We supply airframes to small firms that build 7-inch FPV quadcopters for filming and pilot training.
They fit their own motors, boards, battery and camera, and want one bare frame that takes the common ones.

1. Volume: 2,000 frames a year. Price aim: €25 each, fasteners included.
2. Motors: four, 34 mm across, with M3 threads on a 16 or 19 mm bolt circle and a 7 mm shaft clip underneath. Each lifts up to 25 N.
3. Propellers: 178 mm, with at least 15 mm between their discs.
4. Mass: 200 g at most. The aircraft flies at 1.3 kg, with a 0.7 kg battery strapped on top by a 20 mm strap.
5. Camera: either a 19 mm square micro camera or a 20 mm HD camera. Both have M2 threads in their sides and a lens 14 mm ahead of them. The angle is set by hand from level to 40° up and must stay put in flight.
6. View: no propeller or frame in a picture 110° wide and 80° high.
7. Electronics: a board stack up to 16 mm high, with M3 holes on a 30.5 or a 20 mm square; a video transmitter on a 20 mm square; an aerial at the tail.
8. Bare wire ends and solder pads will touch the frame's broad surfaces. That must not cause a short.
9. Arms break. A new one must go in with hex keys while the boards stay mounted.
10. The bare frame must fit a case space of 370 x 300 x 45 mm.
11. It is flown in dry weather and lands on grass or hard ground.
12. The maker is a general contract shop with machining, sheet metal, plastics, printing and assembly, and the usual suppliers of stock, tooling and standard parts.

# The design

Positions are in mm from the body's centre: x to the right, y toward the tail, nose at -y.

**What the brief asks of the structure**

1. Each arm tip sees 25 N upward. In a full-throttle climb the battery takes its share of the total thrust: 4 x 25 x 0.7 / 1.3 = 54 N on the top of the body. The arms are the hard part; the body carries little.

**Keeping propellers out of the picture**

2. A plain X with 313 mm across its diagonal puts the front motors 111 mm ahead and 111 mm out. With the lens 88 mm ahead of centre, the discs come within 27° of its axis, and the picture needs 55°. So the front arms go almost sideways, with motors at (±150.5, -31). The disc edge is then 77° off the axis.

3. The rear motors sit at (±99.5, 157.5). Directly behind the front ones they would need arms reaching 223 mm from the centre instead of 186. The gaps between discs are 195 - 178 = 17 mm at the sides and 199 - 178 = 21 mm at the rear. A wider gap would lengthen the frame and the softest arms.

**A sheet that insulates at a low price**

4. Carbon plate is the stiff choice, but it conducts and costs several times as much as phenolic sheet. Glass-epoxy insulates, but is about a quarter to a third denser. On sheet parts that would weigh roughly 127 g in phenolic, that adds over 30 g and breaks the 200 g limit. So the plates are phenolic laminate, and their low stiffness is the main trade-off: it adds to the arms' rise below, by an amount still to be worked out. The arms and their spacer are glass-epoxy (FR4).

5. The arms are 6 mm thick, about 11 mm wide at the neck and 19 to 20 mm at the body. Solid, they would make the frame 212 g. Four 18 x 5 mm slots in a row along each arm take out 15 g in all, and the bridges between them brace the arm sideways.
   - Stress in a rear arm: 25 x 148 / (20 x 6² / 6) = 31 MPa at the root and 25 x 116 / (12.5 x 6² / 6) = 39 MPa at the innermost slot, against roughly 300 MPa for the laminate.
   - Rise at a rear motor, with E = 20 GPa and a mean width of 14 mm after the slots: 25 x 150³ / (3 x 20,000 x 252) = about 5.6 mm. A front motor rises about 4 mm. In phenolic, at 8 GPa, even a solid rear arm would rise 11.5 mm.
   - A 5 mm sheet would let the rear tip rise 10 mm. An 8 mm sheet would add 36 g to the arms, pass 200 g and take 2 mm from the board studs, which leaves a full stack no room for nuts.

**Arms that come out from under the boards**

6. One routed X would save screws, but a broken arm would scrap all of it and the boards would have to come off. Four separate arms are clamped between a 2.5 mm bottom plate and a 2 mm middle plate.

7. Each root is a wedge, forked along the diagonal round one screw of each board square. A third screw goes into a standoff. With that screw out and the other two slack, the arm slides out diagonally. A cross-shaped spacer fills the gaps between the wedges with 0.1 mm of play, so a slack arm cannot swivel far. It comes from the arms' sheet, so that all are clamped alike.

8. The clamp must not slip. Thrust on a rear arm acts about 164 mm from its screws, and the plates' mid-planes are 8.25 mm apart: 25 x 164 / 8.25 = 500 N of shear on each face. Tightened to 1 N m in the nuts and 0.7 N m in the standoff, the screws clamp with about 2 x 1,670 + 1,170 = 4,500 N. Friction of 0.15 holds 675 N, a factor of 1.4.

**Two board squares, one set of nuts**

9. Eight press nuts sit in the middle plate on the 30.5 and 20 mm squares. M3 x 30 screws clamp the arms and stand 18 mm above the nuts as studs. M3 x 12 screws end flush in the other square. For a 20 mm stack the two sets change places.

10. The transmitter gets its own bay at the tail. On top of the 22 mm board bay, a 10 mm transmitter would make the frame 48 mm high, over the case's 45.

11. The levels add up with bought standoffs: 6 + 2 + 22 = 30. A 2 mm brace across the front roots brings the front short standoffs to the height of the rear ones.

**A camera bay for two widths**

12. Two upright plates stand 20 mm apart, tied by two cross standoffs and tabbed into the top and bottom plates. Their shoulders are 30.1 mm apart against 30 mm standoffs, so the top plate clamps them. An HD camera screws straight between them.

13. The micro camera leaves 0.5 mm a side. Loose washers would fall out at every change, so a TPU sleeve fills the bay. Its 0.45 mm cheeks become friction pads when the M2 screws are tight. A peg on each cheek runs in an arc slot whose ends stop the tilt at 0 and 40°. At 0.15 N m each screw pulls 0.15 / (0.2 x 0.002) = 375 N.

**Wires, strap and aerial**

14. Motor wires run along the arms. Cable ties pass through the bottom plate ahead of the front roots; through the roots, they would have to be cut before an arm came out. The battery lead passes through the top plate's rear window and the camera lead through the sleeve's open back. The strap uses two 37.5 mm slots. The aerial leaves by a 7 mm tail notch with tie slots beside it.

**Making**

- All sheet parts are routed. A laser would char the edges, and punching tools for eight outlines are hard to pay back at 2,000 a year; 6 mm laminate would also tend to crack.
- Routing asks for rounded inside corners. A 2.5 mm cutter does the arms, spacer, middle plate and brace. A 1.5 mm cutter does the plates with tabs or tab slots, which have 1.6 mm corner reliefs.
- Each arm outline serves left and right, turned over. The grain runs along the arm.
- The sleeve is injection moulded, because its cheeks are too thin to print well. The mould parts at the back face and has two slides.
- Bought: aluminium standoffs, press nuts, and blackened steel screws, which dry weather allows.

**Assembly and service**

1. Press the eight nuts into the middle plate.
2. Build the camera cage with its sleeve and screws.
3. Lay the spacer and four arms on the bottom plate, then the middle plate. Fit the M3 x 12 and M3 x 30 screws from below.
4. Add the brace and short standoffs with M3 x 16 screws, which enter the aluminium by 5.5 mm. Tighten on a flat table, with thread locker.
5. Fit the long standoffs, lower in the cage, then fit the top plate with eight screws.
6. To fit a camera, back out the M2 screws, slide it in from the front, set the angle and tighten. Pinch the sleeve out first for an HD camera.

**Check against the brief**

1. Price: not costed. Phenolic plates, routing without dies, shared arm outlines and standard hardware serve it; glass-epoxy arms work against it. Quotes for sheet, routing, moulding, hardware and assembly must be summed against the €25 before release.
2. Motors: they fit. Slots cover both bolt circles, the shaft hole is 7.8 mm, and stress in the arms is about 39 MPa at most. Holding 25 N at each is not met yet, as the root clamp may settle below the pull it needs.
3. Disc gap: 17 mm at the narrowest as drawn. How much of the 2 mm to spare the play at the arm roots can take is still to be calculated; if it takes more, the spacer must fit closer.
4. Mass: up to 197 g as drawn, with the four board studs. All in phenolic with solid arms it would be 180 g; glass-epoxy arms and spacer add up to 32 g, and the slots take out 15 g. Arm sheet over 6.15 mm thick would use up the 3 g left, so it is gauged on arrival. The wider clamp parts and the feet still to come must fit in the same 3 g, or the arms' slots must grow. The battery rests on eight standoffs; the top plate's slots take the 20 mm strap, but the 15.6 mm slots in the two lower plates take only a narrower one.
5. Camera: the micro camera fits. The 20 mm one has no play, so a housing slightly over size would jam; the bay must be widened by the housing's tolerance, which the buyer has yet to give. The 40° range is met if the square housing reaches no more than 9 mm ahead of the side threads and 13 mm behind them; a longer one touches the top or bottom plate. Only the micro camera, in its sleeve, has end stops. Holding the angle in flight is to be tested.
6. View: met. The discs stay more than 70° off the axis at any tilt, and the nose plates' inner corners 63° to the side.
7. Electronics: met, with 18 mm studs (a full 16 mm stack leaves 2 mm, enough only for thin nuts), both squares, a transmitter square and an aerial notch.
8. Insulation: met on arms and plates. Screws, nuts and standoffs still conduct.
9. Arm change: met by the forked roots, with no cable tie through them, as long as the screws' sockets are not worn (see 11).
10. Case: met, about 332 x 269 x 37.8 mm; the feet still to come may add up to 7 mm of height.
11. Use: open bays suit dry weather only. The frame lands on sixteen screw heads, and once their sockets wear, an arm can't be changed. The bottom plate needs feet taller than the heads, which the model lacks. Hard landings are to be tested.

Weak spots:
- The arms are still soft: 5.6 mm of rise at full throttle, and more with the plates' share, may upset the flight controller. I would not release this frame for flying without a flight test. Hard flying needs carbon arms, which gives up the price and the insulation. For filming and training the arms are glass-epoxy, which costs more than phenolic.
- The root clamp's factor of 1.4 depends on screw torque, and laminate settles, so the screws need retightening. Their heads, nuts and short standoffs must bear on more laminate without shortening the studs. The nuts are the worst: each rim bears on 10.4 mm², at 1,670 / 10.4 = 160 MPa, and a wider one has to fit 7.4 mm from its neighbour. The pull left after settling must be measured: below 500 / 0.15 = 3,330 N an arm slips.
- The sleeve's 0.45 mm cheeks are thin for moulding. The moulder must confirm that they fill before the tool is cut.

To the buyer: the model below still has the narrow heads, nuts and short standoffs, no feet, and no play for the HD camera. The frame can't be released until these are changed, the price and the disc gap are worked out, the arms' clamp is tested and the arms have passed their flight test.

design.py (build123d, millimetres) builds the pieces and their assembly, and ends with product, the parts list, where each made piece names the folder of its shop programs. Its other words: bodies: what moves as one, the first standing still; joins: how the copies of a body hold; joints: a tree, each at 0 in the pose drawn; holds_by: the pair that keeps a setting, or hand, or load; stops: copies that meet at the end of a range; order: each copy with the way it comes from, and how far; show: about six seconds of the product at work; hosted: borne by the machine named in part_of; part_of: the larger machine; carries: the load of its use; yearly: how many are made in a year; spec: the ratings, loads, sizes and flows of such a product; tools: tool points with their payload.

FILE: design.py
"""7-inch deadcat FPV quadcopter frame. The nose points to -y; the origin lies under the body's centre hole."""

from math import cos, degrees, radians, sin, tan

from build123d import *


# Sheets and levels
ARM_T, BOTTOM_T, PLATE_T = 6, 2.5, 2
LONG, SHORT, CROSS = 30, 22, 20  # standoff lengths
HEAD_D, HEAD_H, HEAD_RIM, HEAD_FLAT, HEAD_KEY = 5.7, 1.65, 0.3, 3.2, 2  # ISO 7380 M3
Z_BOTTOM = HEAD_H  # the frame stands on its screw heads
Z_ARM = Z_BOTTOM + BOTTOM_T
Z_MIDDLE = Z_ARM + ARM_T
Z_DECK = Z_MIDDLE + PLATE_T
Z_TOP = Z_ARM + LONG

# Hardware and its places
M3, M3_PITCH, M3_CLEAR = 3, 0.5, 3.2
POST_SCREW, NUT_SCREW = 10, 12
ARM_SCREW = 16  # enters its aluminium standoff by 5.5
STACK_SCREW = 30  # clamps an arm, and stands 18 over its nut as a stud for the boards
POST_D, POST_CHAMFER, POST_MOUTH = 5, 0.2, 0.3
NUT_D, NUT_H, NUT_SEAT, NUT_SHANK = 5.56, 1.5, 4.2, 1.5  # M3 broaching nut for laminates, KF2 type
NUT_KNURL = 4.24  # the knurl is 4.68 over its teeth and cuts them into the seat; drawn plain
STACK_LARGE, STACK_SMALL = 30.5, 20  # flight controller squares, 30.5 x 30.5 and 20 x 20
POST_X, MIDDLE_POST_Y, NOSE_POST_Y = 15.25, 29, -54.5
TAIL_POST_X, TAIL_POST_Y = 11.25, 83.5

# Arms: the motor's axis, the arm's direction, and the turn of the pad on it
FRONT_MOTOR, FRONT_ANGLE = (150.5, -31), -5
REAR_MOTOR, REAR_ANGLE, REAR_TWIST = (99.5, 157.5), 60, -5
SHAFT_HOLE = 7.8
BOLT_CIRCLES, BOLT_SLOT_W = (16, 19), 3.4  # M3 slots for the 16 x 16 and 19 x 19 motor patterns
PRONG_ANGLE, PRONG_W, PRONG_REACH, PRONG_DOME, PRONG_R, FORK_R = 45, 8.2, 18.5, 0.9, 2.4, 8
BAY, SHOULDER = (-1.1, 4.7, 5), (-6.3, 14.5, 2)  # corners on the pad: along, across, radius
FRONT_NECKS, REAR_NECKS, NECK_R = [(-18, 5.4), (-18, -5.4)], [(-17.7, 5.6), (-19.5, -4.1)], 26
FRONT_HEEL, REAR_HEEL = 23.5, 24.5  # x at which the arm's edge meets its root
FRONT_THROAT, REAR_THROAT = (19.4, -29.3), (14.8, 35.3)
ROOT_R, THROAT_R = 1.6, 3
ARM_SLOT, ARM_SLOT_PITCH, ARM_SLOTS = (18, 5), 22, 4  # a row along each arm, which keeps the frame within its mass
FRONT_ROW, REAR_ROW = (-76, 0), (-76, 2.3)  # the row's middle, from the motor's axis

# Arm roots and the spacer that keys them
KEY_HUB, KEY_NECK, KEY_FLARE, KEY_PLAY = 8, 5, 18.5, 0.1
KEY_SPOKE, KEY_REAR, KEY_KNEE = 14.5, 19, 23.5
TINE_END, TINE_R = 10.5, 0.8  # each root is forked round both stack squares
LUG = 4.2  # laminate round the screw of a short standoff, from its axis
BUTT_Y, BUTT_ANGLE = -21.5, 35  # the front roots meet on the centre line, and part again in a V
TIE_X, TIE_Y, TIE_D = 6, -38, 3.2  # cable tie passages in the bottom plate, ahead of the front roots

# Outline shared by the plates
NARROW, WAIST, FLARE_END, FLARE_ANGLE, FLARE_R = 29.5, 43, 44.5, 15, 15
TAIL_Y, TAIL_DROP, TAIL_R = 87.5, 1.2, 4.5
NOTCH_W, NOTCH_DEPTH, NOTCH_R = 7, 15, 0.6
TAIL_SLOT_X, TAIL_SLOT_Y, TAIL_SLOT = 5.7, 83.2, (5.4, 2.2)
EAR_R, EAR_BLEND = 3.1, 1.5
CORNER_R, SMALL_R, TIP_R = 3, 2, 1  # corners that have no size of their own
CENTRE_HOLE = 11

# Top plate
HIP_Y, WAIST_Y = 15.5, 8
HORN_Y, HORN_X, HORN_RAKE, RECESS_Y, RECESS_X = -78, (13, 11.5), 3, -71, 6
SLIM_SLOT_X, SLIM_SLOT_Y, SLIM_SLOT, SLIM_EYE = 10.3, 63.3, (25.5, 2), 2.8
STRAP_SLOT_X, STRAP_SLOT = 17.75, (37.5, 2.4)
WINDOW_X, WINDOW_R = 9.2, 0.9
MID_WEB, MID_WEB_ANGLE, MID_WINDOW_Y = 2, 27.5, 18.5
FRONT_WINDOW_X, FRONT_WINDOW_Y, FRONT_WINDOW_R = 7.6, -26, 2
REAR_WEB, REAR_WEB_ANGLE, REAR_WEB_Y, REAR_WINDOW_Y = 1.7, 40, 37, 25
KITE_Y, KITE_X, KITE_ANGLE, KITE_R = 65.2, 2.1, 15.5, 1.6

# Lower plates
LOW_STRAP_X, LOW_STRAP = 17.3, (15.6, 3.6)
MIDDLE_FRONT = -16.5
MIDDLE_EAR_X, MIDDLE_REAR, MIDDLE_RECESS_X = 11.5, 20.5, 10.5
CHIN_Y, CHIN_R = -88, 2
VTX_Y, VTX_SQUARE, VTX_HOLE, VTX_WEB = 55.7, 20, 3.2, 1.6  # video transmitter square, 20 x 20
VTX_WINDOW_X, LOW_WINDOW_R = 6.5, 1
LEAD_WINDOW = [(6.3, 41.5, 1.5), (4.8, 21.5, 1.5)]
CHIN_WINDOW_X, CHIN_WINDOW_Y, CHIN_WINDOW_H = 6.3, -79, 9.7
FLOOR_SLOT_Y, FLOOR_SLOT = -52, (22, 6)  # behind the camera
BRACE_BACK, BRACE_FRONT, BRACE_WAIST_X, BRACE_GAP = -28, -35, 7, 0.4

# Camera cage; heights are over the bottom plate
CAGE_X = (CROSS + PLATE_T) / 2
CAGE_PINCH = 0.1  # the shoulders are so much taller than the standoffs: the top plate clamps the cage
TAB_YS, TAB_L, TAB_PLAY, TAB_R = (-44.2, -66.5), 6.5, 0.1, 0.4
TAB_LEAD = 0.3  # edge break that leads the tabs into their slots
RELIEF = 1.6  # corner reliefs wide enough for a 1.5 cutter
NOSE_BAR, NOSE_BOSS = (-87.5, 3.8), 5.5  # this cross standoff lies under the camera's way in and its view
BACK_BAR = (-44.2, 24)  # the other lies behind the camera
CAGE_BACK, CAGE_BROW, CAGE_JAW = -38, -80, 8
CAGE_WINDOW_AT, CAGE_WINDOW = (-49, 11.5), (12, 12)

# The camera turns on its own M2 side holes, screwed straight to the plates: a 20 mm HD camera bare, a 19 mm micro in the mount
PIVOT_Y, PIVOT_Z, TILT = -74, 16.5, 40  # a lens 14 ahead of these holes is flush with the plates' front edge
M2, M2_PITCH, M2_CLEAR, TILT_SCREW = 2, 0.4, 2.2, 5
CAP_D, CAP_H, CAP_KEY = 3.8, 2, 1.5  # ISO 4762 M2
CAMERA = 19  # 19 x 19 micro camera
MOUNT_CHEEK, MOUNT_WALL, MOUNT_DRAFT = 0.45, 1.2, 0.5  # the cheeks run free between camera and plates until the tilt screws clamp them
MOUNT_SQUEEZE = 0.1  # the plates press on the ends of the upper and lower walls, which hold the tilt while it is set
MOUNT_FRONT, MOUNT_BACK = 2.5, 11  # the sleeve lies behind the axis
MOUNT_EAR, MOUNT_EAR_H, MOUNT_EAR_ROOT = 4, 8, 16  # its cheeks reach past the axis
MOUNT_R, MOUNT_LEAD, MOUNT_LEAD_ANGLE, PEG_LEAD = 0.5, 0.15, 15, 0.3
MOUNT_HOLE = 1.8  # tight, so that the screws stay captive
PEG_R, PEG_D, PEG_BORE, PEG_L, PEG_PLAY = 8, 3.2, 1.6, 1.6, 0.4  # a peg on each cheek runs in an arc slot, whose ends stop the tilt
MOUNT_W, MOUNT_H = CROSS + 2 * MOUNT_SQUEEZE, CAMERA + 2 * MOUNT_WALL


def pair(x, y):
    return [(x, y), (-x, y)]


def square(side, y=0):
    return pair(side / 2, y + side / 2) + pair(side / 2, y - side / 2)


REAR_POSTS, FRONT_POSTS = pair(POST_X, MIDDLE_POST_Y), pair(POST_X, -MIDDLE_POST_Y)
SHORT_POSTS = REAR_POSTS + FRONT_POSTS
LONG_POSTS = pair(POST_X, NOSE_POST_Y) + pair(TAIL_POST_X, TAIL_POST_Y)
NUTS = square(STACK_SMALL) + square(STACK_LARGE)
# Every arm has three screws: one into its standoff and one in each square. The long ones carry the boards and the short ones
# end flush under them; for a 20 x 20 stack the two sets change places
STUD_NUTS, FLUSH_NUTS = square(STACK_LARGE), square(STACK_SMALL)
BARS = [NOSE_BAR, BACK_BAR]
PIVOT = (PIVOT_Y, PIVOT_Z)


def slope(angle):
    return tan(radians(angle))


def turned(corners, angle, about=(0, 0)):
    """Corners (x, y, ...) measured from the point about, and turned by angle."""
    c, s = cos(radians(angle)), sin(radians(angle))
    moved = [(x - about[0], y - about[1], *rest) for x, y, *rest in corners]
    return [(x * c - y * s, x * s + y * c, *rest) for x, y, *rest in moved]


def flipped(corners):
    """The same corners on the other side of the x axis, in running order."""
    return [(x, -y, r) for x, y, r in reversed(corners)]


def both_sides(half):
    """A whole outline from its right half."""
    return half + [(-x, y, r) for x, y, r in reversed(half) if x]


def outline(corners):
    """A face through corners (x, y, radius)."""
    if sum(a[0] * b[1] - a[1] * b[0] for a, b in zip(corners, corners[1:] + corners[:1])) < 0:
        corners = corners[::-1]
    with BuildSketch() as face:
        Polygon(*[(x, y) for x, y, r in corners], align=None)
        for x, y, r in corners:
            if r:
                fillet(face.vertices().sort_by_distance((x, y, 0))[0], r)
    return face.sketch


def body_edge(y):
    """Half the body's width on its flare."""
    return NARROW / 2 + (FLARE_END - abs(y)) * slope(FLARE_ANGLE)


def flank(along):
    """Half the width of the gap between two arm roots."""
    return KEY_NECK + (along - KEY_HUB) * slope(KEY_FLARE)


WAIST_END = FLARE_END - (WAIST - NARROW) / 2 / slope(FLARE_ANGLE)


def deck(side, nose):
    """A full-length plate's blank, with the nose standoffs' ears, the antenna notch and its tie slots."""
    notch_y = TAIL_Y - NOTCH_DEPTH + NOTCH_W / 2
    tail = [(NOTCH_W / 2, notch_y, 0), (NOTCH_W / 2, TAIL_Y, NOTCH_R), (NARROW / 2, TAIL_Y - TAIL_DROP, TAIL_R)]
    flare = [(NARROW / 2, FLARE_END, FLARE_R), *side]
    with BuildSketch() as blank:
        add(outline(both_sides(tail + flare + flipped(flare) + nose)))
        with Locations(pair(POST_X, NOSE_POST_Y)):
            Circle(EAR_R)
        fillet([v for v in blank.vertices() if abs(abs(v.X) - NARROW / 2) < 0.01 and abs(v.Y - NOSE_POST_Y) < EAR_R], EAR_BLEND)
        with Locations((0, notch_y)):
            Circle(NOTCH_W / 2, mode=Mode.SUBTRACT)
        with Locations(pair(TAIL_SLOT_X, TAIL_SLOT_Y)):
            SlotOverall(*TAIL_SLOT, rotation=90, mode=Mode.SUBTRACT)
    return blank.sketch


def tab_slots():
    """Slots for the camera plates' tabs, relieved sideways at both ends for the cutter."""
    length = TAB_L + TAB_PLAY
    with BuildSketch() as slots:
        with Locations([place for y in TAB_YS for place in pair(CAGE_X, y)]):
            Rectangle(PLATE_T + TAB_PLAY, length - RELIEF)
            with GridLocations(0, length - RELIEF, 1, 2):
                SlotOverall(PLATE_T + RELIEF, RELIEF)
    return slots.sketch


def truss(half, y, web, angle, radius):
    """The four openings that two crossed webs, meeting at y, leave of a window."""
    window = outline(both_sides(half))
    with BuildSketch() as openings:
        add(window)
        with Locations((0, y)):
            for side in (1, -1):
                Rectangle(web, 2 * window.bounding_box().diagonal, rotation=side * angle, mode=Mode.SUBTRACT)
        fillet([v for v in openings.vertices() if all(v.distance_to(w) > 0.01 for w in window.vertices())], radius)
    return openings.sketch


def waist_openings():
    """The centre hole and the battery strap slots of both lower plates."""
    with BuildSketch() as openings:
        Circle(CENTRE_HOLE / 2)
        with Locations(pair(LOW_STRAP_X, 0)):
            SlotOverall(*LOW_STRAP, rotation=90)
    return openings.sketch


def make_top_plate():
    side = [(body_edge(HIP_Y), HIP_Y, FLARE_R), (WAIST / 2, WAIST_Y, FLARE_R)]
    nose = [(NARROW / 2, HORN_Y + HORN_RAKE, CORNER_R), *[(x, HORN_Y, TIP_R) for x in HORN_X], (RECESS_X, RECESS_Y, SMALL_R)]
    kite_knee = KITE_Y - (WINDOW_X - KITE_X) / slope(KITE_ANGLE)
    rear = [(KITE_X, KITE_Y, KITE_R), (WINDOW_X, kite_knee, FLARE_R), (WINDOW_X, REAR_WINDOW_Y, 0)]
    step = -(WINDOW_X + FRONT_WINDOW_X) / 2 / slope(MID_WEB_ANGLE)  # the window narrows under a web
    middle = [(WINDOW_X, MID_WINDOW_Y, 0), (WINDOW_X, step, 0), (FRONT_WINDOW_X, step, 0), (FRONT_WINDOW_X, FRONT_WINDOW_Y, FRONT_WINDOW_R)]
    with BuildPart() as plate:
        extrude(deck(side, nose), PLATE_T)
        extrude(truss(rear, REAR_WEB_Y, REAR_WEB, REAR_WEB_ANGLE, WINDOW_R), PLATE_T, mode=Mode.SUBTRACT)
        extrude(truss(middle, 0, MID_WEB, MID_WEB_ANGLE, WINDOW_R), PLATE_T, mode=Mode.SUBTRACT)
        extrude(tab_slots(), PLATE_T, mode=Mode.SUBTRACT)
        with BuildSketch():  # battery strap slots
            with Locations(pair(STRAP_SLOT_X, 0)):
                SlotOverall(*STRAP_SLOT, rotation=90)
            with Locations(pair(SLIM_SLOT_X, SLIM_SLOT_Y)):
                SlotOverall(*SLIM_SLOT, rotation=90)
            with Locations(pair(SLIM_SLOT_X, VTX_Y + VTX_SQUARE / 2)):  # a key reaches the video transmitter's screws through these eyes
                Circle(SLIM_EYE / 2)
        extrude(amount=PLATE_T, mode=Mode.SUBTRACT)
        with Locations(SHORT_POSTS + LONG_POSTS):
            Hole(M3_CLEAR / 2)
    return plate.part


def make_bottom_plate():
    vtx = [(VTX_WINDOW_X, VTX_Y + way * VTX_SQUARE / 2, LOW_WINDOW_R) for way in (1, -1)]
    chin = [(0, CHIN_WINDOW_Y + CHIN_WINDOW_H, LOW_WINDOW_R), (CHIN_WINDOW_X, CHIN_WINDOW_Y, LOW_WINDOW_R)]
    with BuildPart() as plate:
        extrude(deck([(WAIST / 2, WAIST_END, FLARE_R)], [(NARROW / 2, CHIN_Y, CHIN_R)]), BOTTOM_T)
        extrude(waist_openings(), BOTTOM_T, mode=Mode.SUBTRACT)
        extrude(tab_slots(), BOTTOM_T, mode=Mode.SUBTRACT)
        extrude(truss(vtx, VTX_Y, VTX_WEB, 45, LOW_WINDOW_R), BOTTOM_T, mode=Mode.SUBTRACT)
        with BuildSketch():
            add(outline(both_sides(LEAD_WINDOW)))
            add(outline(both_sides(chin)))
            with Locations((0, FLOOR_SLOT_Y)):
                SlotOverall(*FLOOR_SLOT, rotation=90)
        extrude(amount=BOTTOM_T, mode=Mode.SUBTRACT)
        with Locations(SHORT_POSTS + LONG_POSTS + NUTS):
            Hole(M3_CLEAR / 2)
        with Locations(square(VTX_SQUARE, VTX_Y)):
            Hole(VTX_HOLE / 2)
        with Locations(pair(TIE_X, TIE_Y)):
            Hole(TIE_D / 2)
    return plate.part


def make_middle_plate():
    back, ear = MIDDLE_POST_Y + LUG, -MIDDLE_POST_Y + LUG + BRACE_GAP
    rear = [(MIDDLE_RECESS_X, MIDDLE_REAR, CORNER_R), (MIDDLE_RECESS_X, back, CORNER_R), (body_edge(back), back, CORNER_R)]
    side = [(WAIST / 2, way * WAIST_END, FLARE_R) for way in (1, -1)]
    front = [(body_edge(ear), ear, CORNER_R), (MIDDLE_EAR_X, ear, SMALL_R), (MIDDLE_EAR_X, MIDDLE_FRONT, SMALL_R)]  # ears over the front roots
    with BuildPart() as plate:
        extrude(outline(both_sides(rear + side + front)), PLATE_T)
        extrude(waist_openings(), PLATE_T, mode=Mode.SUBTRACT)
        with Locations(NUTS):
            Hole(NUT_SEAT / 2)
        with Locations(REAR_POSTS):
            Hole(M3_CLEAR / 2)
    return plate.part


def make_brace():
    """Clamps both front arm roots under their standoffs."""
    back = -MIDDLE_POST_Y + LUG
    half = [(BRACE_WAIST_X, BRACE_BACK), (POST_X - LUG, back), (body_edge(back), back), (body_edge(BRACE_FRONT), BRACE_FRONT)]
    with BuildPart() as brace:
        extrude(outline(both_sides([(x, y, CORNER_R) for x, y in half])), PLATE_T)
        with Locations(FRONT_POSTS):
            Hole(M3_CLEAR / 2)
    return brace.part


def make_arm_spacer():
    """A cross whose flared spokes fill the gaps between the four arm roots."""
    def edge(along):
        return flank(along) - KEY_PLAY

    hub = [(edge(KEY_HUB), KEY_HUB - KEY_PLAY, ROOT_R), (KEY_HUB - KEY_PLAY, edge(KEY_HUB), ROOT_R), (KEY_SPOKE, edge(KEY_SPOKE), TIP_R)]
    half = [(edge(KEY_REAR), KEY_REAR, TIP_R), *hub, *flipped(hub), (edge(KEY_SPOKE), -KEY_SPOKE, SMALL_R)]
    with BuildPart() as spacer:
        extrude(outline(both_sides(half)), ARM_T)
        Hole(CENTRE_HOLE / 2)
    return spacer.part


def arm(motor, angle, twist, necks, root, row, holes):
    """A right-hand arm along -x from its motor's axis; turned over, it is the left-hand one.
    Its root is forked: with its standoff's screw out and the other two slack, it slides off them and the boards stay in place."""
    half_w, corner = PRONG_W / 2, PRONG_REACH - PRONG_DOME
    prong = turned([(corner, -half_w, PRONG_R), (PRONG_REACH, 0, PRONG_W), (corner, half_w, PRONG_R)], PRONG_ANGLE)
    cheek = prong + [BAY, SHOULDER]
    pad = [(*necks[1], NECK_R), *flipped(cheek), (half_w / sin(radians(PRONG_ANGLE)), 0, FORK_R), *cheek, (*necks[0], NECK_R)]
    way = 1 if motor[1] > 0 else -1
    diagonal = [(at, way * at) for at in (0, (TINE_END + flank(TINE_END)) / 2, STACK_LARGE / 2)]
    centre, mouth, stud = turned(diagonal, -angle, motor)
    with BuildPart() as part:
        with BuildSketch() as blank:
            add(outline(turned(pad, twist) + turned(root, -angle, motor)))
            SlotCenterPoint(centre, stud, M3_CLEAR, mode=Mode.SUBTRACT)
            fillet(blank.vertices().sort_by_distance(mouth)[:2], TINE_R)
        extrude(amount=ARM_T)
        with BuildSketch():
            with PolarLocations(sum(BOLT_CIRCLES) / 4, 4, PRONG_ANGLE + twist):
                SlotCenterToCenter((BOLT_CIRCLES[1] - BOLT_CIRCLES[0]) / 2, BOLT_SLOT_W)
            with Locations(row):
                with GridLocations(ARM_SLOT_PITCH, 0, ARM_SLOTS, 1):
                    SlotOverall(*ARM_SLOT)
        extrude(amount=ARM_T, mode=Mode.SUBTRACT)
        Hole(SHAFT_HOLE / 2)
        for x, y, d in turned(holes, -angle, motor):
            with Locations((x, y)):
                Hole(d / 2)
    return part.part


WEDGE = [(flank(TINE_END), TINE_END, TINE_R), (TINE_END, flank(TINE_END), TINE_R)]


def make_front_arm():
    lug_y, spoke, butt = -MIDDLE_POST_Y - LUG, KEY_SPOKE + KEY_PLAY, KEY_PLAY / 2
    toe = [(flank(spoke), -spoke, ROOT_R), (butt, -spoke, TIP_R), (butt, BUTT_Y, TIP_R)]  # reaches the centre line, 15 inside the outer screws
    lug = [((BUTT_Y - lug_y) * slope(BUTT_ANGLE), lug_y, SMALL_R), (body_edge(lug_y), lug_y, SMALL_R), (*FRONT_THROAT, THROAT_R)]
    root = [(FRONT_HEEL, -flank(FRONT_HEEL), ROOT_R), *flipped(WEDGE), *toe, *lug]
    return arm(FRONT_MOTOR, FRONT_ANGLE, 0, FRONT_NECKS, root, FRONT_ROW, [(*FRONT_POSTS[0], M3_CLEAR)])


def make_rear_arm():
    lug = [(*REAR_THROAT, ROOT_R), (flank(KEY_KNEE), MIDDLE_POST_Y + LUG, SMALL_R), (flank(KEY_KNEE), KEY_KNEE, ROOT_R)]
    root = [*lug, *WEDGE, (REAR_HEEL, flank(REAR_HEEL), ROOT_R)]
    return arm(REAR_MOTOR, REAR_ANGLE, REAR_TWIST, REAR_NECKS, root, REAR_ROW, [(*REAR_POSTS[0], M3_CLEAR)])


def make_camera_plate():
    """Lies flat: its x is the frame's y, its y the height over the bottom plate."""
    chin, low, high = NOSE_BAR[0] - NOSE_BOSS, -CAGE_PINCH / 2, LONG + CAGE_PINCH / 2
    front = [(chin, low, NOSE_BOSS), (chin, CAGE_JAW, CORNER_R), (CAGE_BROW, high, CORNER_R)]  # falls back out of the lens's view
    end_play = degrees(PEG_PLAY / 2 / PEG_R)
    with BuildPart() as plate:
        with BuildSketch():
            add(outline([(CAGE_BACK, low, TIP_R), *front, (CAGE_BACK, high, TIP_R)]))
            with Locations([(y, (LONG + PLATE_T - BOTTOM_T) / 2) for y in TAB_YS]):  # tabs, flush with both plates
                RectangleRounded(TAB_L, LONG + PLATE_T + BOTTOM_T, TAB_R)
            with Locations([(y, LONG / 2) for y in TAB_YS]):
                with GridLocations(TAB_L + RELIEF, high - low, 2, 2):
                    Circle(RELIEF / 2, mode=Mode.SUBTRACT)
            with Locations(CAGE_WINDOW_AT):
                RectangleRounded(*CAGE_WINDOW, CORNER_R, mode=Mode.SUBTRACT)
            with BuildLine(mode=Mode.PRIVATE) as swing:
                CenterArc(PIVOT, PEG_R, end_play - TILT, TILT - 2 * end_play)
            SlotArc(swing.edge(), PEG_D + PEG_PLAY, mode=Mode.SUBTRACT)
        extrude(amount=PLATE_T)
        with Locations(BARS):
            Hole(M3_CLEAR / 2)
        with Locations(PIVOT):
            Hole(M2_CLEAR / 2)
    return plate.part


def cheek_recesses():
    """The mount's cheeks lie back from its walls' ends and follow the pocket's draft, so that they are evenly thick."""
    front = CAMERA / 2 + MOUNT_CHEEK
    back = front - (MOUNT_EAR + MOUNT_BACK) * slope(MOUNT_DRAFT)
    with BuildSketch() as recesses:
        Polygon((front, -MOUNT_EAR), (MOUNT_W / 2, -MOUNT_EAR), (MOUNT_W / 2, MOUNT_BACK), (back, MOUNT_BACK), align=None)
        mirror(about=Plane.YZ)
    return recesses.sketch


def make_camera_mount():
    """A soft sleeve, open at both ends, that fills the bay round a 19 x 19 micro camera; its cheeks are the tilt's friction pads.
    Its origin lies on the tilt axis."""
    front = MOUNT_H / 2 - (MOUNT_BACK - MOUNT_FRONT) * slope(MOUNT_DRAFT)
    half = [(MOUNT_BACK, MOUNT_H / 2, 0), (MOUNT_FRONT, front, 0), (MOUNT_FRONT, MOUNT_EAR_ROOT / 2, TIP_R), (-MOUNT_EAR, MOUNT_EAR_H / 2, CORNER_R)]
    with BuildPart() as mount:
        with BuildSketch(Plane.YZ):
            add(outline(half + flipped(half)))
        extrude(amount=MOUNT_W / 2, both=True)
        extrude(cheek_recesses(), CAMERA / 2, both=True, mode=Mode.SUBTRACT)
        with Locations((0, PEG_R)):
            Cylinder(PEG_D / 2, MOUNT_W + 2 * PEG_L, rotation=(0, 90, 0))
        ends = mount.faces().sort_by(Axis.X)
        chamfer([ends[0].edge(), ends[-1].edge()], PEG_LEAD)
        with Locations(ends[0], ends[-1]):
            Hole(PEG_BORE / 2, PEG_L)
        with BuildSketch(Plane.XZ.offset(MOUNT_EAR)):  # the pocket narrows, and grips the camera's back
            RectangleRounded(CAMERA, CAMERA, MOUNT_R)
        extrude(amount=-MOUNT_EAR - MOUNT_BACK, taper=MOUNT_DRAFT, mode=Mode.SUBTRACT)
        with BuildSketch(Plane.XZ.offset(MOUNT_EAR)):  # lead-in
            Rectangle(CAMERA + 2 * MOUNT_LEAD, CAMERA)
        extrude(amount=-MOUNT_EAR, taper=MOUNT_LEAD_ANGLE, mode=Mode.SUBTRACT)
        with Locations(Plane.YZ):
            Hole(MOUNT_HOLE / 2)
    return mount.part


def standoff(length):
    """Round aluminium standoff, threaded M3 right through."""
    with BuildPart() as post:
        Cylinder(POST_D / 2, length, align=(Align.CENTER, Align.CENTER, Align.MIN))
        chamfer(post.edges().filter_by(GeomType.CIRCLE), POST_CHAMFER)
        Hole(M3 / 2)
        chamfer(post.edges().filter_by(GeomType.CIRCLE).sort_by(SortBy.RADIUS)[:2], POST_MOUTH)
    return post.part


def make_long_standoff():
    return standoff(LONG)


def make_short_standoff():
    return standoff(SHORT)


def make_cross_standoff():
    return standoff(CROSS)


def button_screw(length):
    """ISO 7380 M3 button head."""
    tip = 0.7 * M3_PITCH
    with BuildPart() as screw:
        with BuildSketch(Plane.XZ):
            with BuildLine():
                Polyline((HEAD_FLAT / 2, HEAD_H), (0, HEAD_H), (0, -length), (M3 / 2 - tip, -length), (M3 / 2, tip - length), (M3 / 2, 0), (HEAD_D / 2, 0), (HEAD_D / 2, HEAD_RIM))
                RadiusArc((HEAD_D / 2, HEAD_RIM), (HEAD_FLAT / 2, HEAD_H), -HEAD_D / 2)
            make_face()
        revolve(axis=Axis.Z)
        with BuildSketch(Plane.XY.offset(HEAD_H)):
            RegularPolygon(HEAD_KEY / 2, 6, major_radius=False)
        extrude(amount=-0.6 * HEAD_KEY, mode=Mode.SUBTRACT)
    return screw.part


def make_screw_m3x10():
    return button_screw(POST_SCREW)


def make_screw_m3x12():
    return button_screw(NUT_SCREW)


def make_screw_m3x16():
    return button_screw(ARM_SCREW)


def make_screw_m3x30():
    return button_screw(STACK_SCREW)


def make_tilt_screw():
    """ISO 4762 M2 cap screw; it enters the camera's side by 2.5 and clamps it to the plate."""
    with BuildPart() as screw:
        Cylinder(CAP_D / 2, CAP_H, align=(Align.CENTER, Align.CENTER, Align.MIN))
        Cylinder(M2 / 2, TILT_SCREW, align=(Align.CENTER, Align.CENTER, Align.MAX))
        rims = screw.edges().filter_by(GeomType.CIRCLE).sort_by(Axis.Z)
        chamfer([rims[0], rims[-1]], M2_PITCH / 2)
        with BuildSketch(Plane.XY.offset(CAP_H)):
            RegularPolygon(CAP_KEY / 2, 6, major_radius=False)
        extrude(amount=-CAP_H / 2, mode=Mode.SUBTRACT)
    return screw.part


def make_press_nut():
    with BuildPart() as nut:
        Cylinder(NUT_D / 2, NUT_H, align=(Align.CENTER, Align.CENTER, Align.MIN))
        Cylinder(NUT_KNURL / 2, NUT_SHANK, align=(Align.CENTER, Align.CENTER, Align.MAX))
        Hole(M3 / 2)
    return nut.part


def arm_places(motor, angle):
    """The right-hand arm, and the same piece turned over on the left."""
    right = Pos(*motor, -ARM_T / 2) * Rot(0, 0, angle)
    return [Pos(0, 0, Z_ARM + ARM_T / 2) * Rot(0, over, 0) * right for over in (0, 180)]


def across(x, y, height):
    """A place in the camera cage, with z pointing to the right."""
    return Location(Plane.YZ.offset(x)) * Pos(y, Z_ARM + height)


def cage_screws(places):
    """Screws through both camera plates: first those on the right, then those on the left."""
    return [across(side * (CROSS / 2 + PLATE_T), *place) * Rot(90 - 90 * side, 0, 0) for side in (1, -1) for place in places]


if __name__ == "__main__":
    front_arm, rear_arm, camera_plate = make_front_arm(), make_rear_arm(), make_camera_plate()
    long_post, short_post, cross_post = make_long_standoff(), make_short_standoff(), make_cross_standoff()
    post_screw, nut_screw, arm_screw = make_screw_m3x10(), make_screw_m3x12(), make_screw_m3x16()
    press_nut, stack_screw, tilt_screw = make_press_nut(), make_screw_m3x30(), make_tilt_screw()
    upward = Pos(0, 0, Z_BOTTOM) * Rot(180, 0, 0)
    assembly = Compound(children=[
        Pos(0, 0, Z_BOTTOM) * make_bottom_plate(),  # Bottom plate-1
        Pos(0, 0, Z_ARM) * make_arm_spacer(),  # Arm spacer-1
        *[place * front_arm for place in arm_places(FRONT_MOTOR, FRONT_ANGLE)],  # Front arm
        *[place * rear_arm for place in arm_places(REAR_MOTOR, REAR_ANGLE)],  # Rear arm
        Pos(0, 0, Z_MIDDLE) * make_middle_plate(),  # Middle plate-1
        Pos(0, 0, Z_MIDDLE) * make_brace(),  # Brace-1
        *[Pos(*place, Z_DECK) * press_nut for place in NUTS],  # Press nut
        *[Pos(*place, Z_DECK) * short_post for place in SHORT_POSTS],  # Short standoff
        *[Pos(*place, Z_ARM) * long_post for place in LONG_POSTS],  # Long standoff
        *[across(x - PLATE_T / 2, 0, 0) * camera_plate for x in (CAGE_X, -CAGE_X)],  # Camera plate
        *[across(-CROSS / 2, *place) * cross_post for place in BARS],  # Cross standoff
        Pos(0, PIVOT_Y, Z_ARM + PIVOT_Z) * make_camera_mount(),  # Camera mount-1
        Pos(0, 0, Z_TOP) * make_top_plate(),  # Top plate-1
        *[Pos(*place) * upward * nut_screw for place in FLUSH_NUTS],  # Screw M3x12
        *[Pos(*place) * upward * stack_screw for place in STUD_NUTS],  # Screw M3x30
        *[Pos(*place) * upward * arm_screw for place in SHORT_POSTS],  # Screw M3x16
        *[Pos(*place) * upward * post_screw for place in LONG_POSTS],  # Screw M3x10
        *[place * post_screw for place in cage_screws(BARS)],  # Screw M3x10
        *[Pos(*place, Z_TOP + PLATE_T) * post_screw for place in SHORT_POSTS + LONG_POSTS],  # Screw M3x10
        *[place * tilt_screw for place in cage_screws([PIVOT])],  # Tilt screw
    ])

LAMINATE = "phenolic laminate"
ARM_LAMINATE = "FR4 laminate"  # glass-epoxy, for the arms and the spacer from their sheet
ELASTOMER = "TPU"  # 95 Shore A; moulded, since the cheeks are too thin to print
POST_GRAMS = 0.038  # a millimetre of standoff
BATTERY_KG, FLYING_KG = 0.7, 1.3  # a six-cell pack, and the whole aircraft with it
THRUST = 25  # newtons from one 2807 motor at full throttle
UP, DOWN, RIGHT, LEFT = [0, 0, 1], [0, 0, -1], [1, 0, 0], [-1, 0, 0]


def copies(name, first, last):
    return [f"{name}-{n}" for n in range(first, last + 1)]


def routed(folder, material=LAMINATE):
    return {"folder": folder, "material": material, "finish": "#38383b plastic"}


def bought_standoff(length):
    return {"bought": f"aluminium round spacer M{M3} x {length}, threaded, outside {POST_D}, black anodised", "material": "aluminium",
            "finish": "#18181a anodised", "grams": round(POST_GRAMS * length, 2),
            "threads": [{"male": False, "d": M3, "pitch": M3_PITCH, "from": [0, 0, 0], "to": [0, 0, length]}]}


product = {
    "name": "7-inch deadcat FPV quadcopter frame",
    "yearly": 2000,
    "part_of": "7-inch FPV quadcopter",
    "pieces": {
        "Bottom plate": routed("bottom_plate"),
        "Arm spacer": routed("arm_spacer", ARM_LAMINATE),
        "Front arm": routed("front_arm", ARM_LAMINATE),
        "Rear arm": routed("rear_arm", ARM_LAMINATE),
        "Middle plate": routed("middle_plate"),
        "Brace": routed("brace"),
        "Camera plate": routed("camera_plate"),
        "Top plate": routed("top_plate"),
        "Long standoff": bought_standoff(LONG),
        "Short standoff": bought_standoff(SHORT),
        "Cross standoff": bought_standoff(CROSS),
        "Camera mount": {"folder": "camera_mount", "material": ELASTOMER, "finish": "black plastic"},
        "Press nut": {"bought": "knurled broaching press nut M3 for a 4.2 hole", "material": "steel", "finish": "zinc steel", "grams": 0.3,
                      "threads": [{"male": False, "d": M3, "pitch": M3_PITCH, "from": [0, 0, NUT_H], "to": [0, 0, -NUT_SHANK]}]},
        "Screw M3x10": {"bought": f"ISO7380 M3x{POST_SCREW}", "finish": "blackened steel"},
        "Screw M3x12": {"bought": f"ISO7380 M3x{NUT_SCREW}", "finish": "blackened steel"},
        "Screw M3x16": {"bought": f"ISO7380 M3x{ARM_SCREW}", "finish": "blackened steel"},
        "Screw M3x30": {"bought": f"ISO7380 M3x{STACK_SCREW}", "finish": "blackened steel"},
        "Tilt screw": {"bought": f"ISO4762 M{M2}x{TILT_SCREW}", "finish": "blackened steel", "hosted": True},  # its thread is the camera's
    },
    "bodies": {"frame": ["Bottom plate-1"], "camera": ["Camera mount-1", *copies("Tilt screw", 1, 2)]},
    "joins": [[nut, "Middle plate-1", "press"] for nut in copies("Press nut", 1, 8)],
    "joints": [{"name": "camera tilt", "type": "hinge", "on": "frame", "moves": "camera", "at": [0, PIVOT_Y, Z_ARM + PIVOT_Z], "axis": LEFT,
                "range": [0, TILT], "holds_by": ["Camera mount-1", "Camera plate-1"]}],  # set by hand; the two screws are then drawn to 0.15 N m
    "stops": [{"joint": "camera tilt", "at": at, "between": ["Camera mount-1", "Camera plate-1"]} for at in (0, TILT)],
    "order": [  # every M3 screw also gets medium thread locker, and 1 N m in a press nut or 0.7 in a standoff
        {"group": "nut plate", "steps": [
            {"put": ["Middle plate-1"]},
            {"put": copies("Press nut", 1, 8), "from": UP, "travel": 10}]},
        {"group": "cage", "steps": [
            {"put": ["Camera plate-2"]},
            {"put": copies("Cross standoff", 1, 2), "from": RIGHT, "travel": 25},
            {"put": copies("Screw M3x10", 7, 8), "from": LEFT, "travel": 15},
            {"put": ["Camera mount-1"], "from": RIGHT, "travel": 25},
            {"put": ["Tilt screw-2"], "from": LEFT, "travel": 15},
            {"put": ["Camera plate-1"], "from": RIGHT, "travel": 15},
            {"put": copies("Screw M3x10", 5, 6), "from": RIGHT, "travel": 15},
            {"put": ["Tilt screw-1"], "from": RIGHT, "travel": 15}]},
        {"put": ["Bottom plate-1"]},
        {"put": ["Arm spacer-1"], "from": UP, "travel": 15},
        {"put": copies("Rear arm", 1, 2), "from": UP, "travel": 15},
        *[{"put": [copy], "from": UP, "travel": 15} for copy in copies("Front arm", 1, 2)],
        {"put": ["@nut plate"], "from": UP, "travel": 15},
        {"put": copies("Screw M3x12", 1, 4), "from": DOWN, "travel": 20},
        {"put": copies("Screw M3x30", 1, 4), "from": DOWN, "travel": 35},
        {"put": ["Brace-1"], "from": UP, "travel": 15},
        {"put": copies("Screw M3x16", 1, 4), "from": DOWN, "travel": 20},
        {"put": copies("Short standoff", 1, 4), "from": UP, "travel": 15},
        {"put": copies("Long standoff", 1, 4), "from": UP, "travel": 40},
        {"put": copies("Screw M3x10", 1, 4), "from": DOWN, "travel": 15},
        {"put": ["@cage"], "from": UP, "travel": 45},
        {"put": ["Top plate-1"], "from": UP, "travel": 15},
        {"put": copies("Screw M3x10", 9, 16), "from": UP, "travel": 15},
    ],
    "show": [{"move": {"camera tilt": TILT}, "seconds": 2}, {"move": {"camera tilt": TILT / 2}, "seconds": 2}, {"move": {"camera tilt": 0}, "seconds": 2}],
    "tools": [{"on": "Top plate-1", "at": [0, 0, Z_TOP + PLATE_T], "payload_kg": BATTERY_KG}],
    "carries": [{"on": ["Top plate-1"], "newtons": round(4 * THRUST * BATTERY_KG / FLYING_KG)}],  # the battery in a full-throttle climb
    "spec": {
        "grams": 197,
        "mates": [["Middle plate-1", f"holes {side}"] for side in (STACK_LARGE, STACK_SMALL)],
        "loads": [{"on": f"{name}-{n}", "newtons": THRUST, "way": UP, "at": [*place, Z_MIDDLE]}
                  for name, motor in (("Front arm", FRONT_MOTOR), ("Rear arm", REAR_MOTOR)) for n, place in enumerate(pair(*motor), 1)],
    },
}
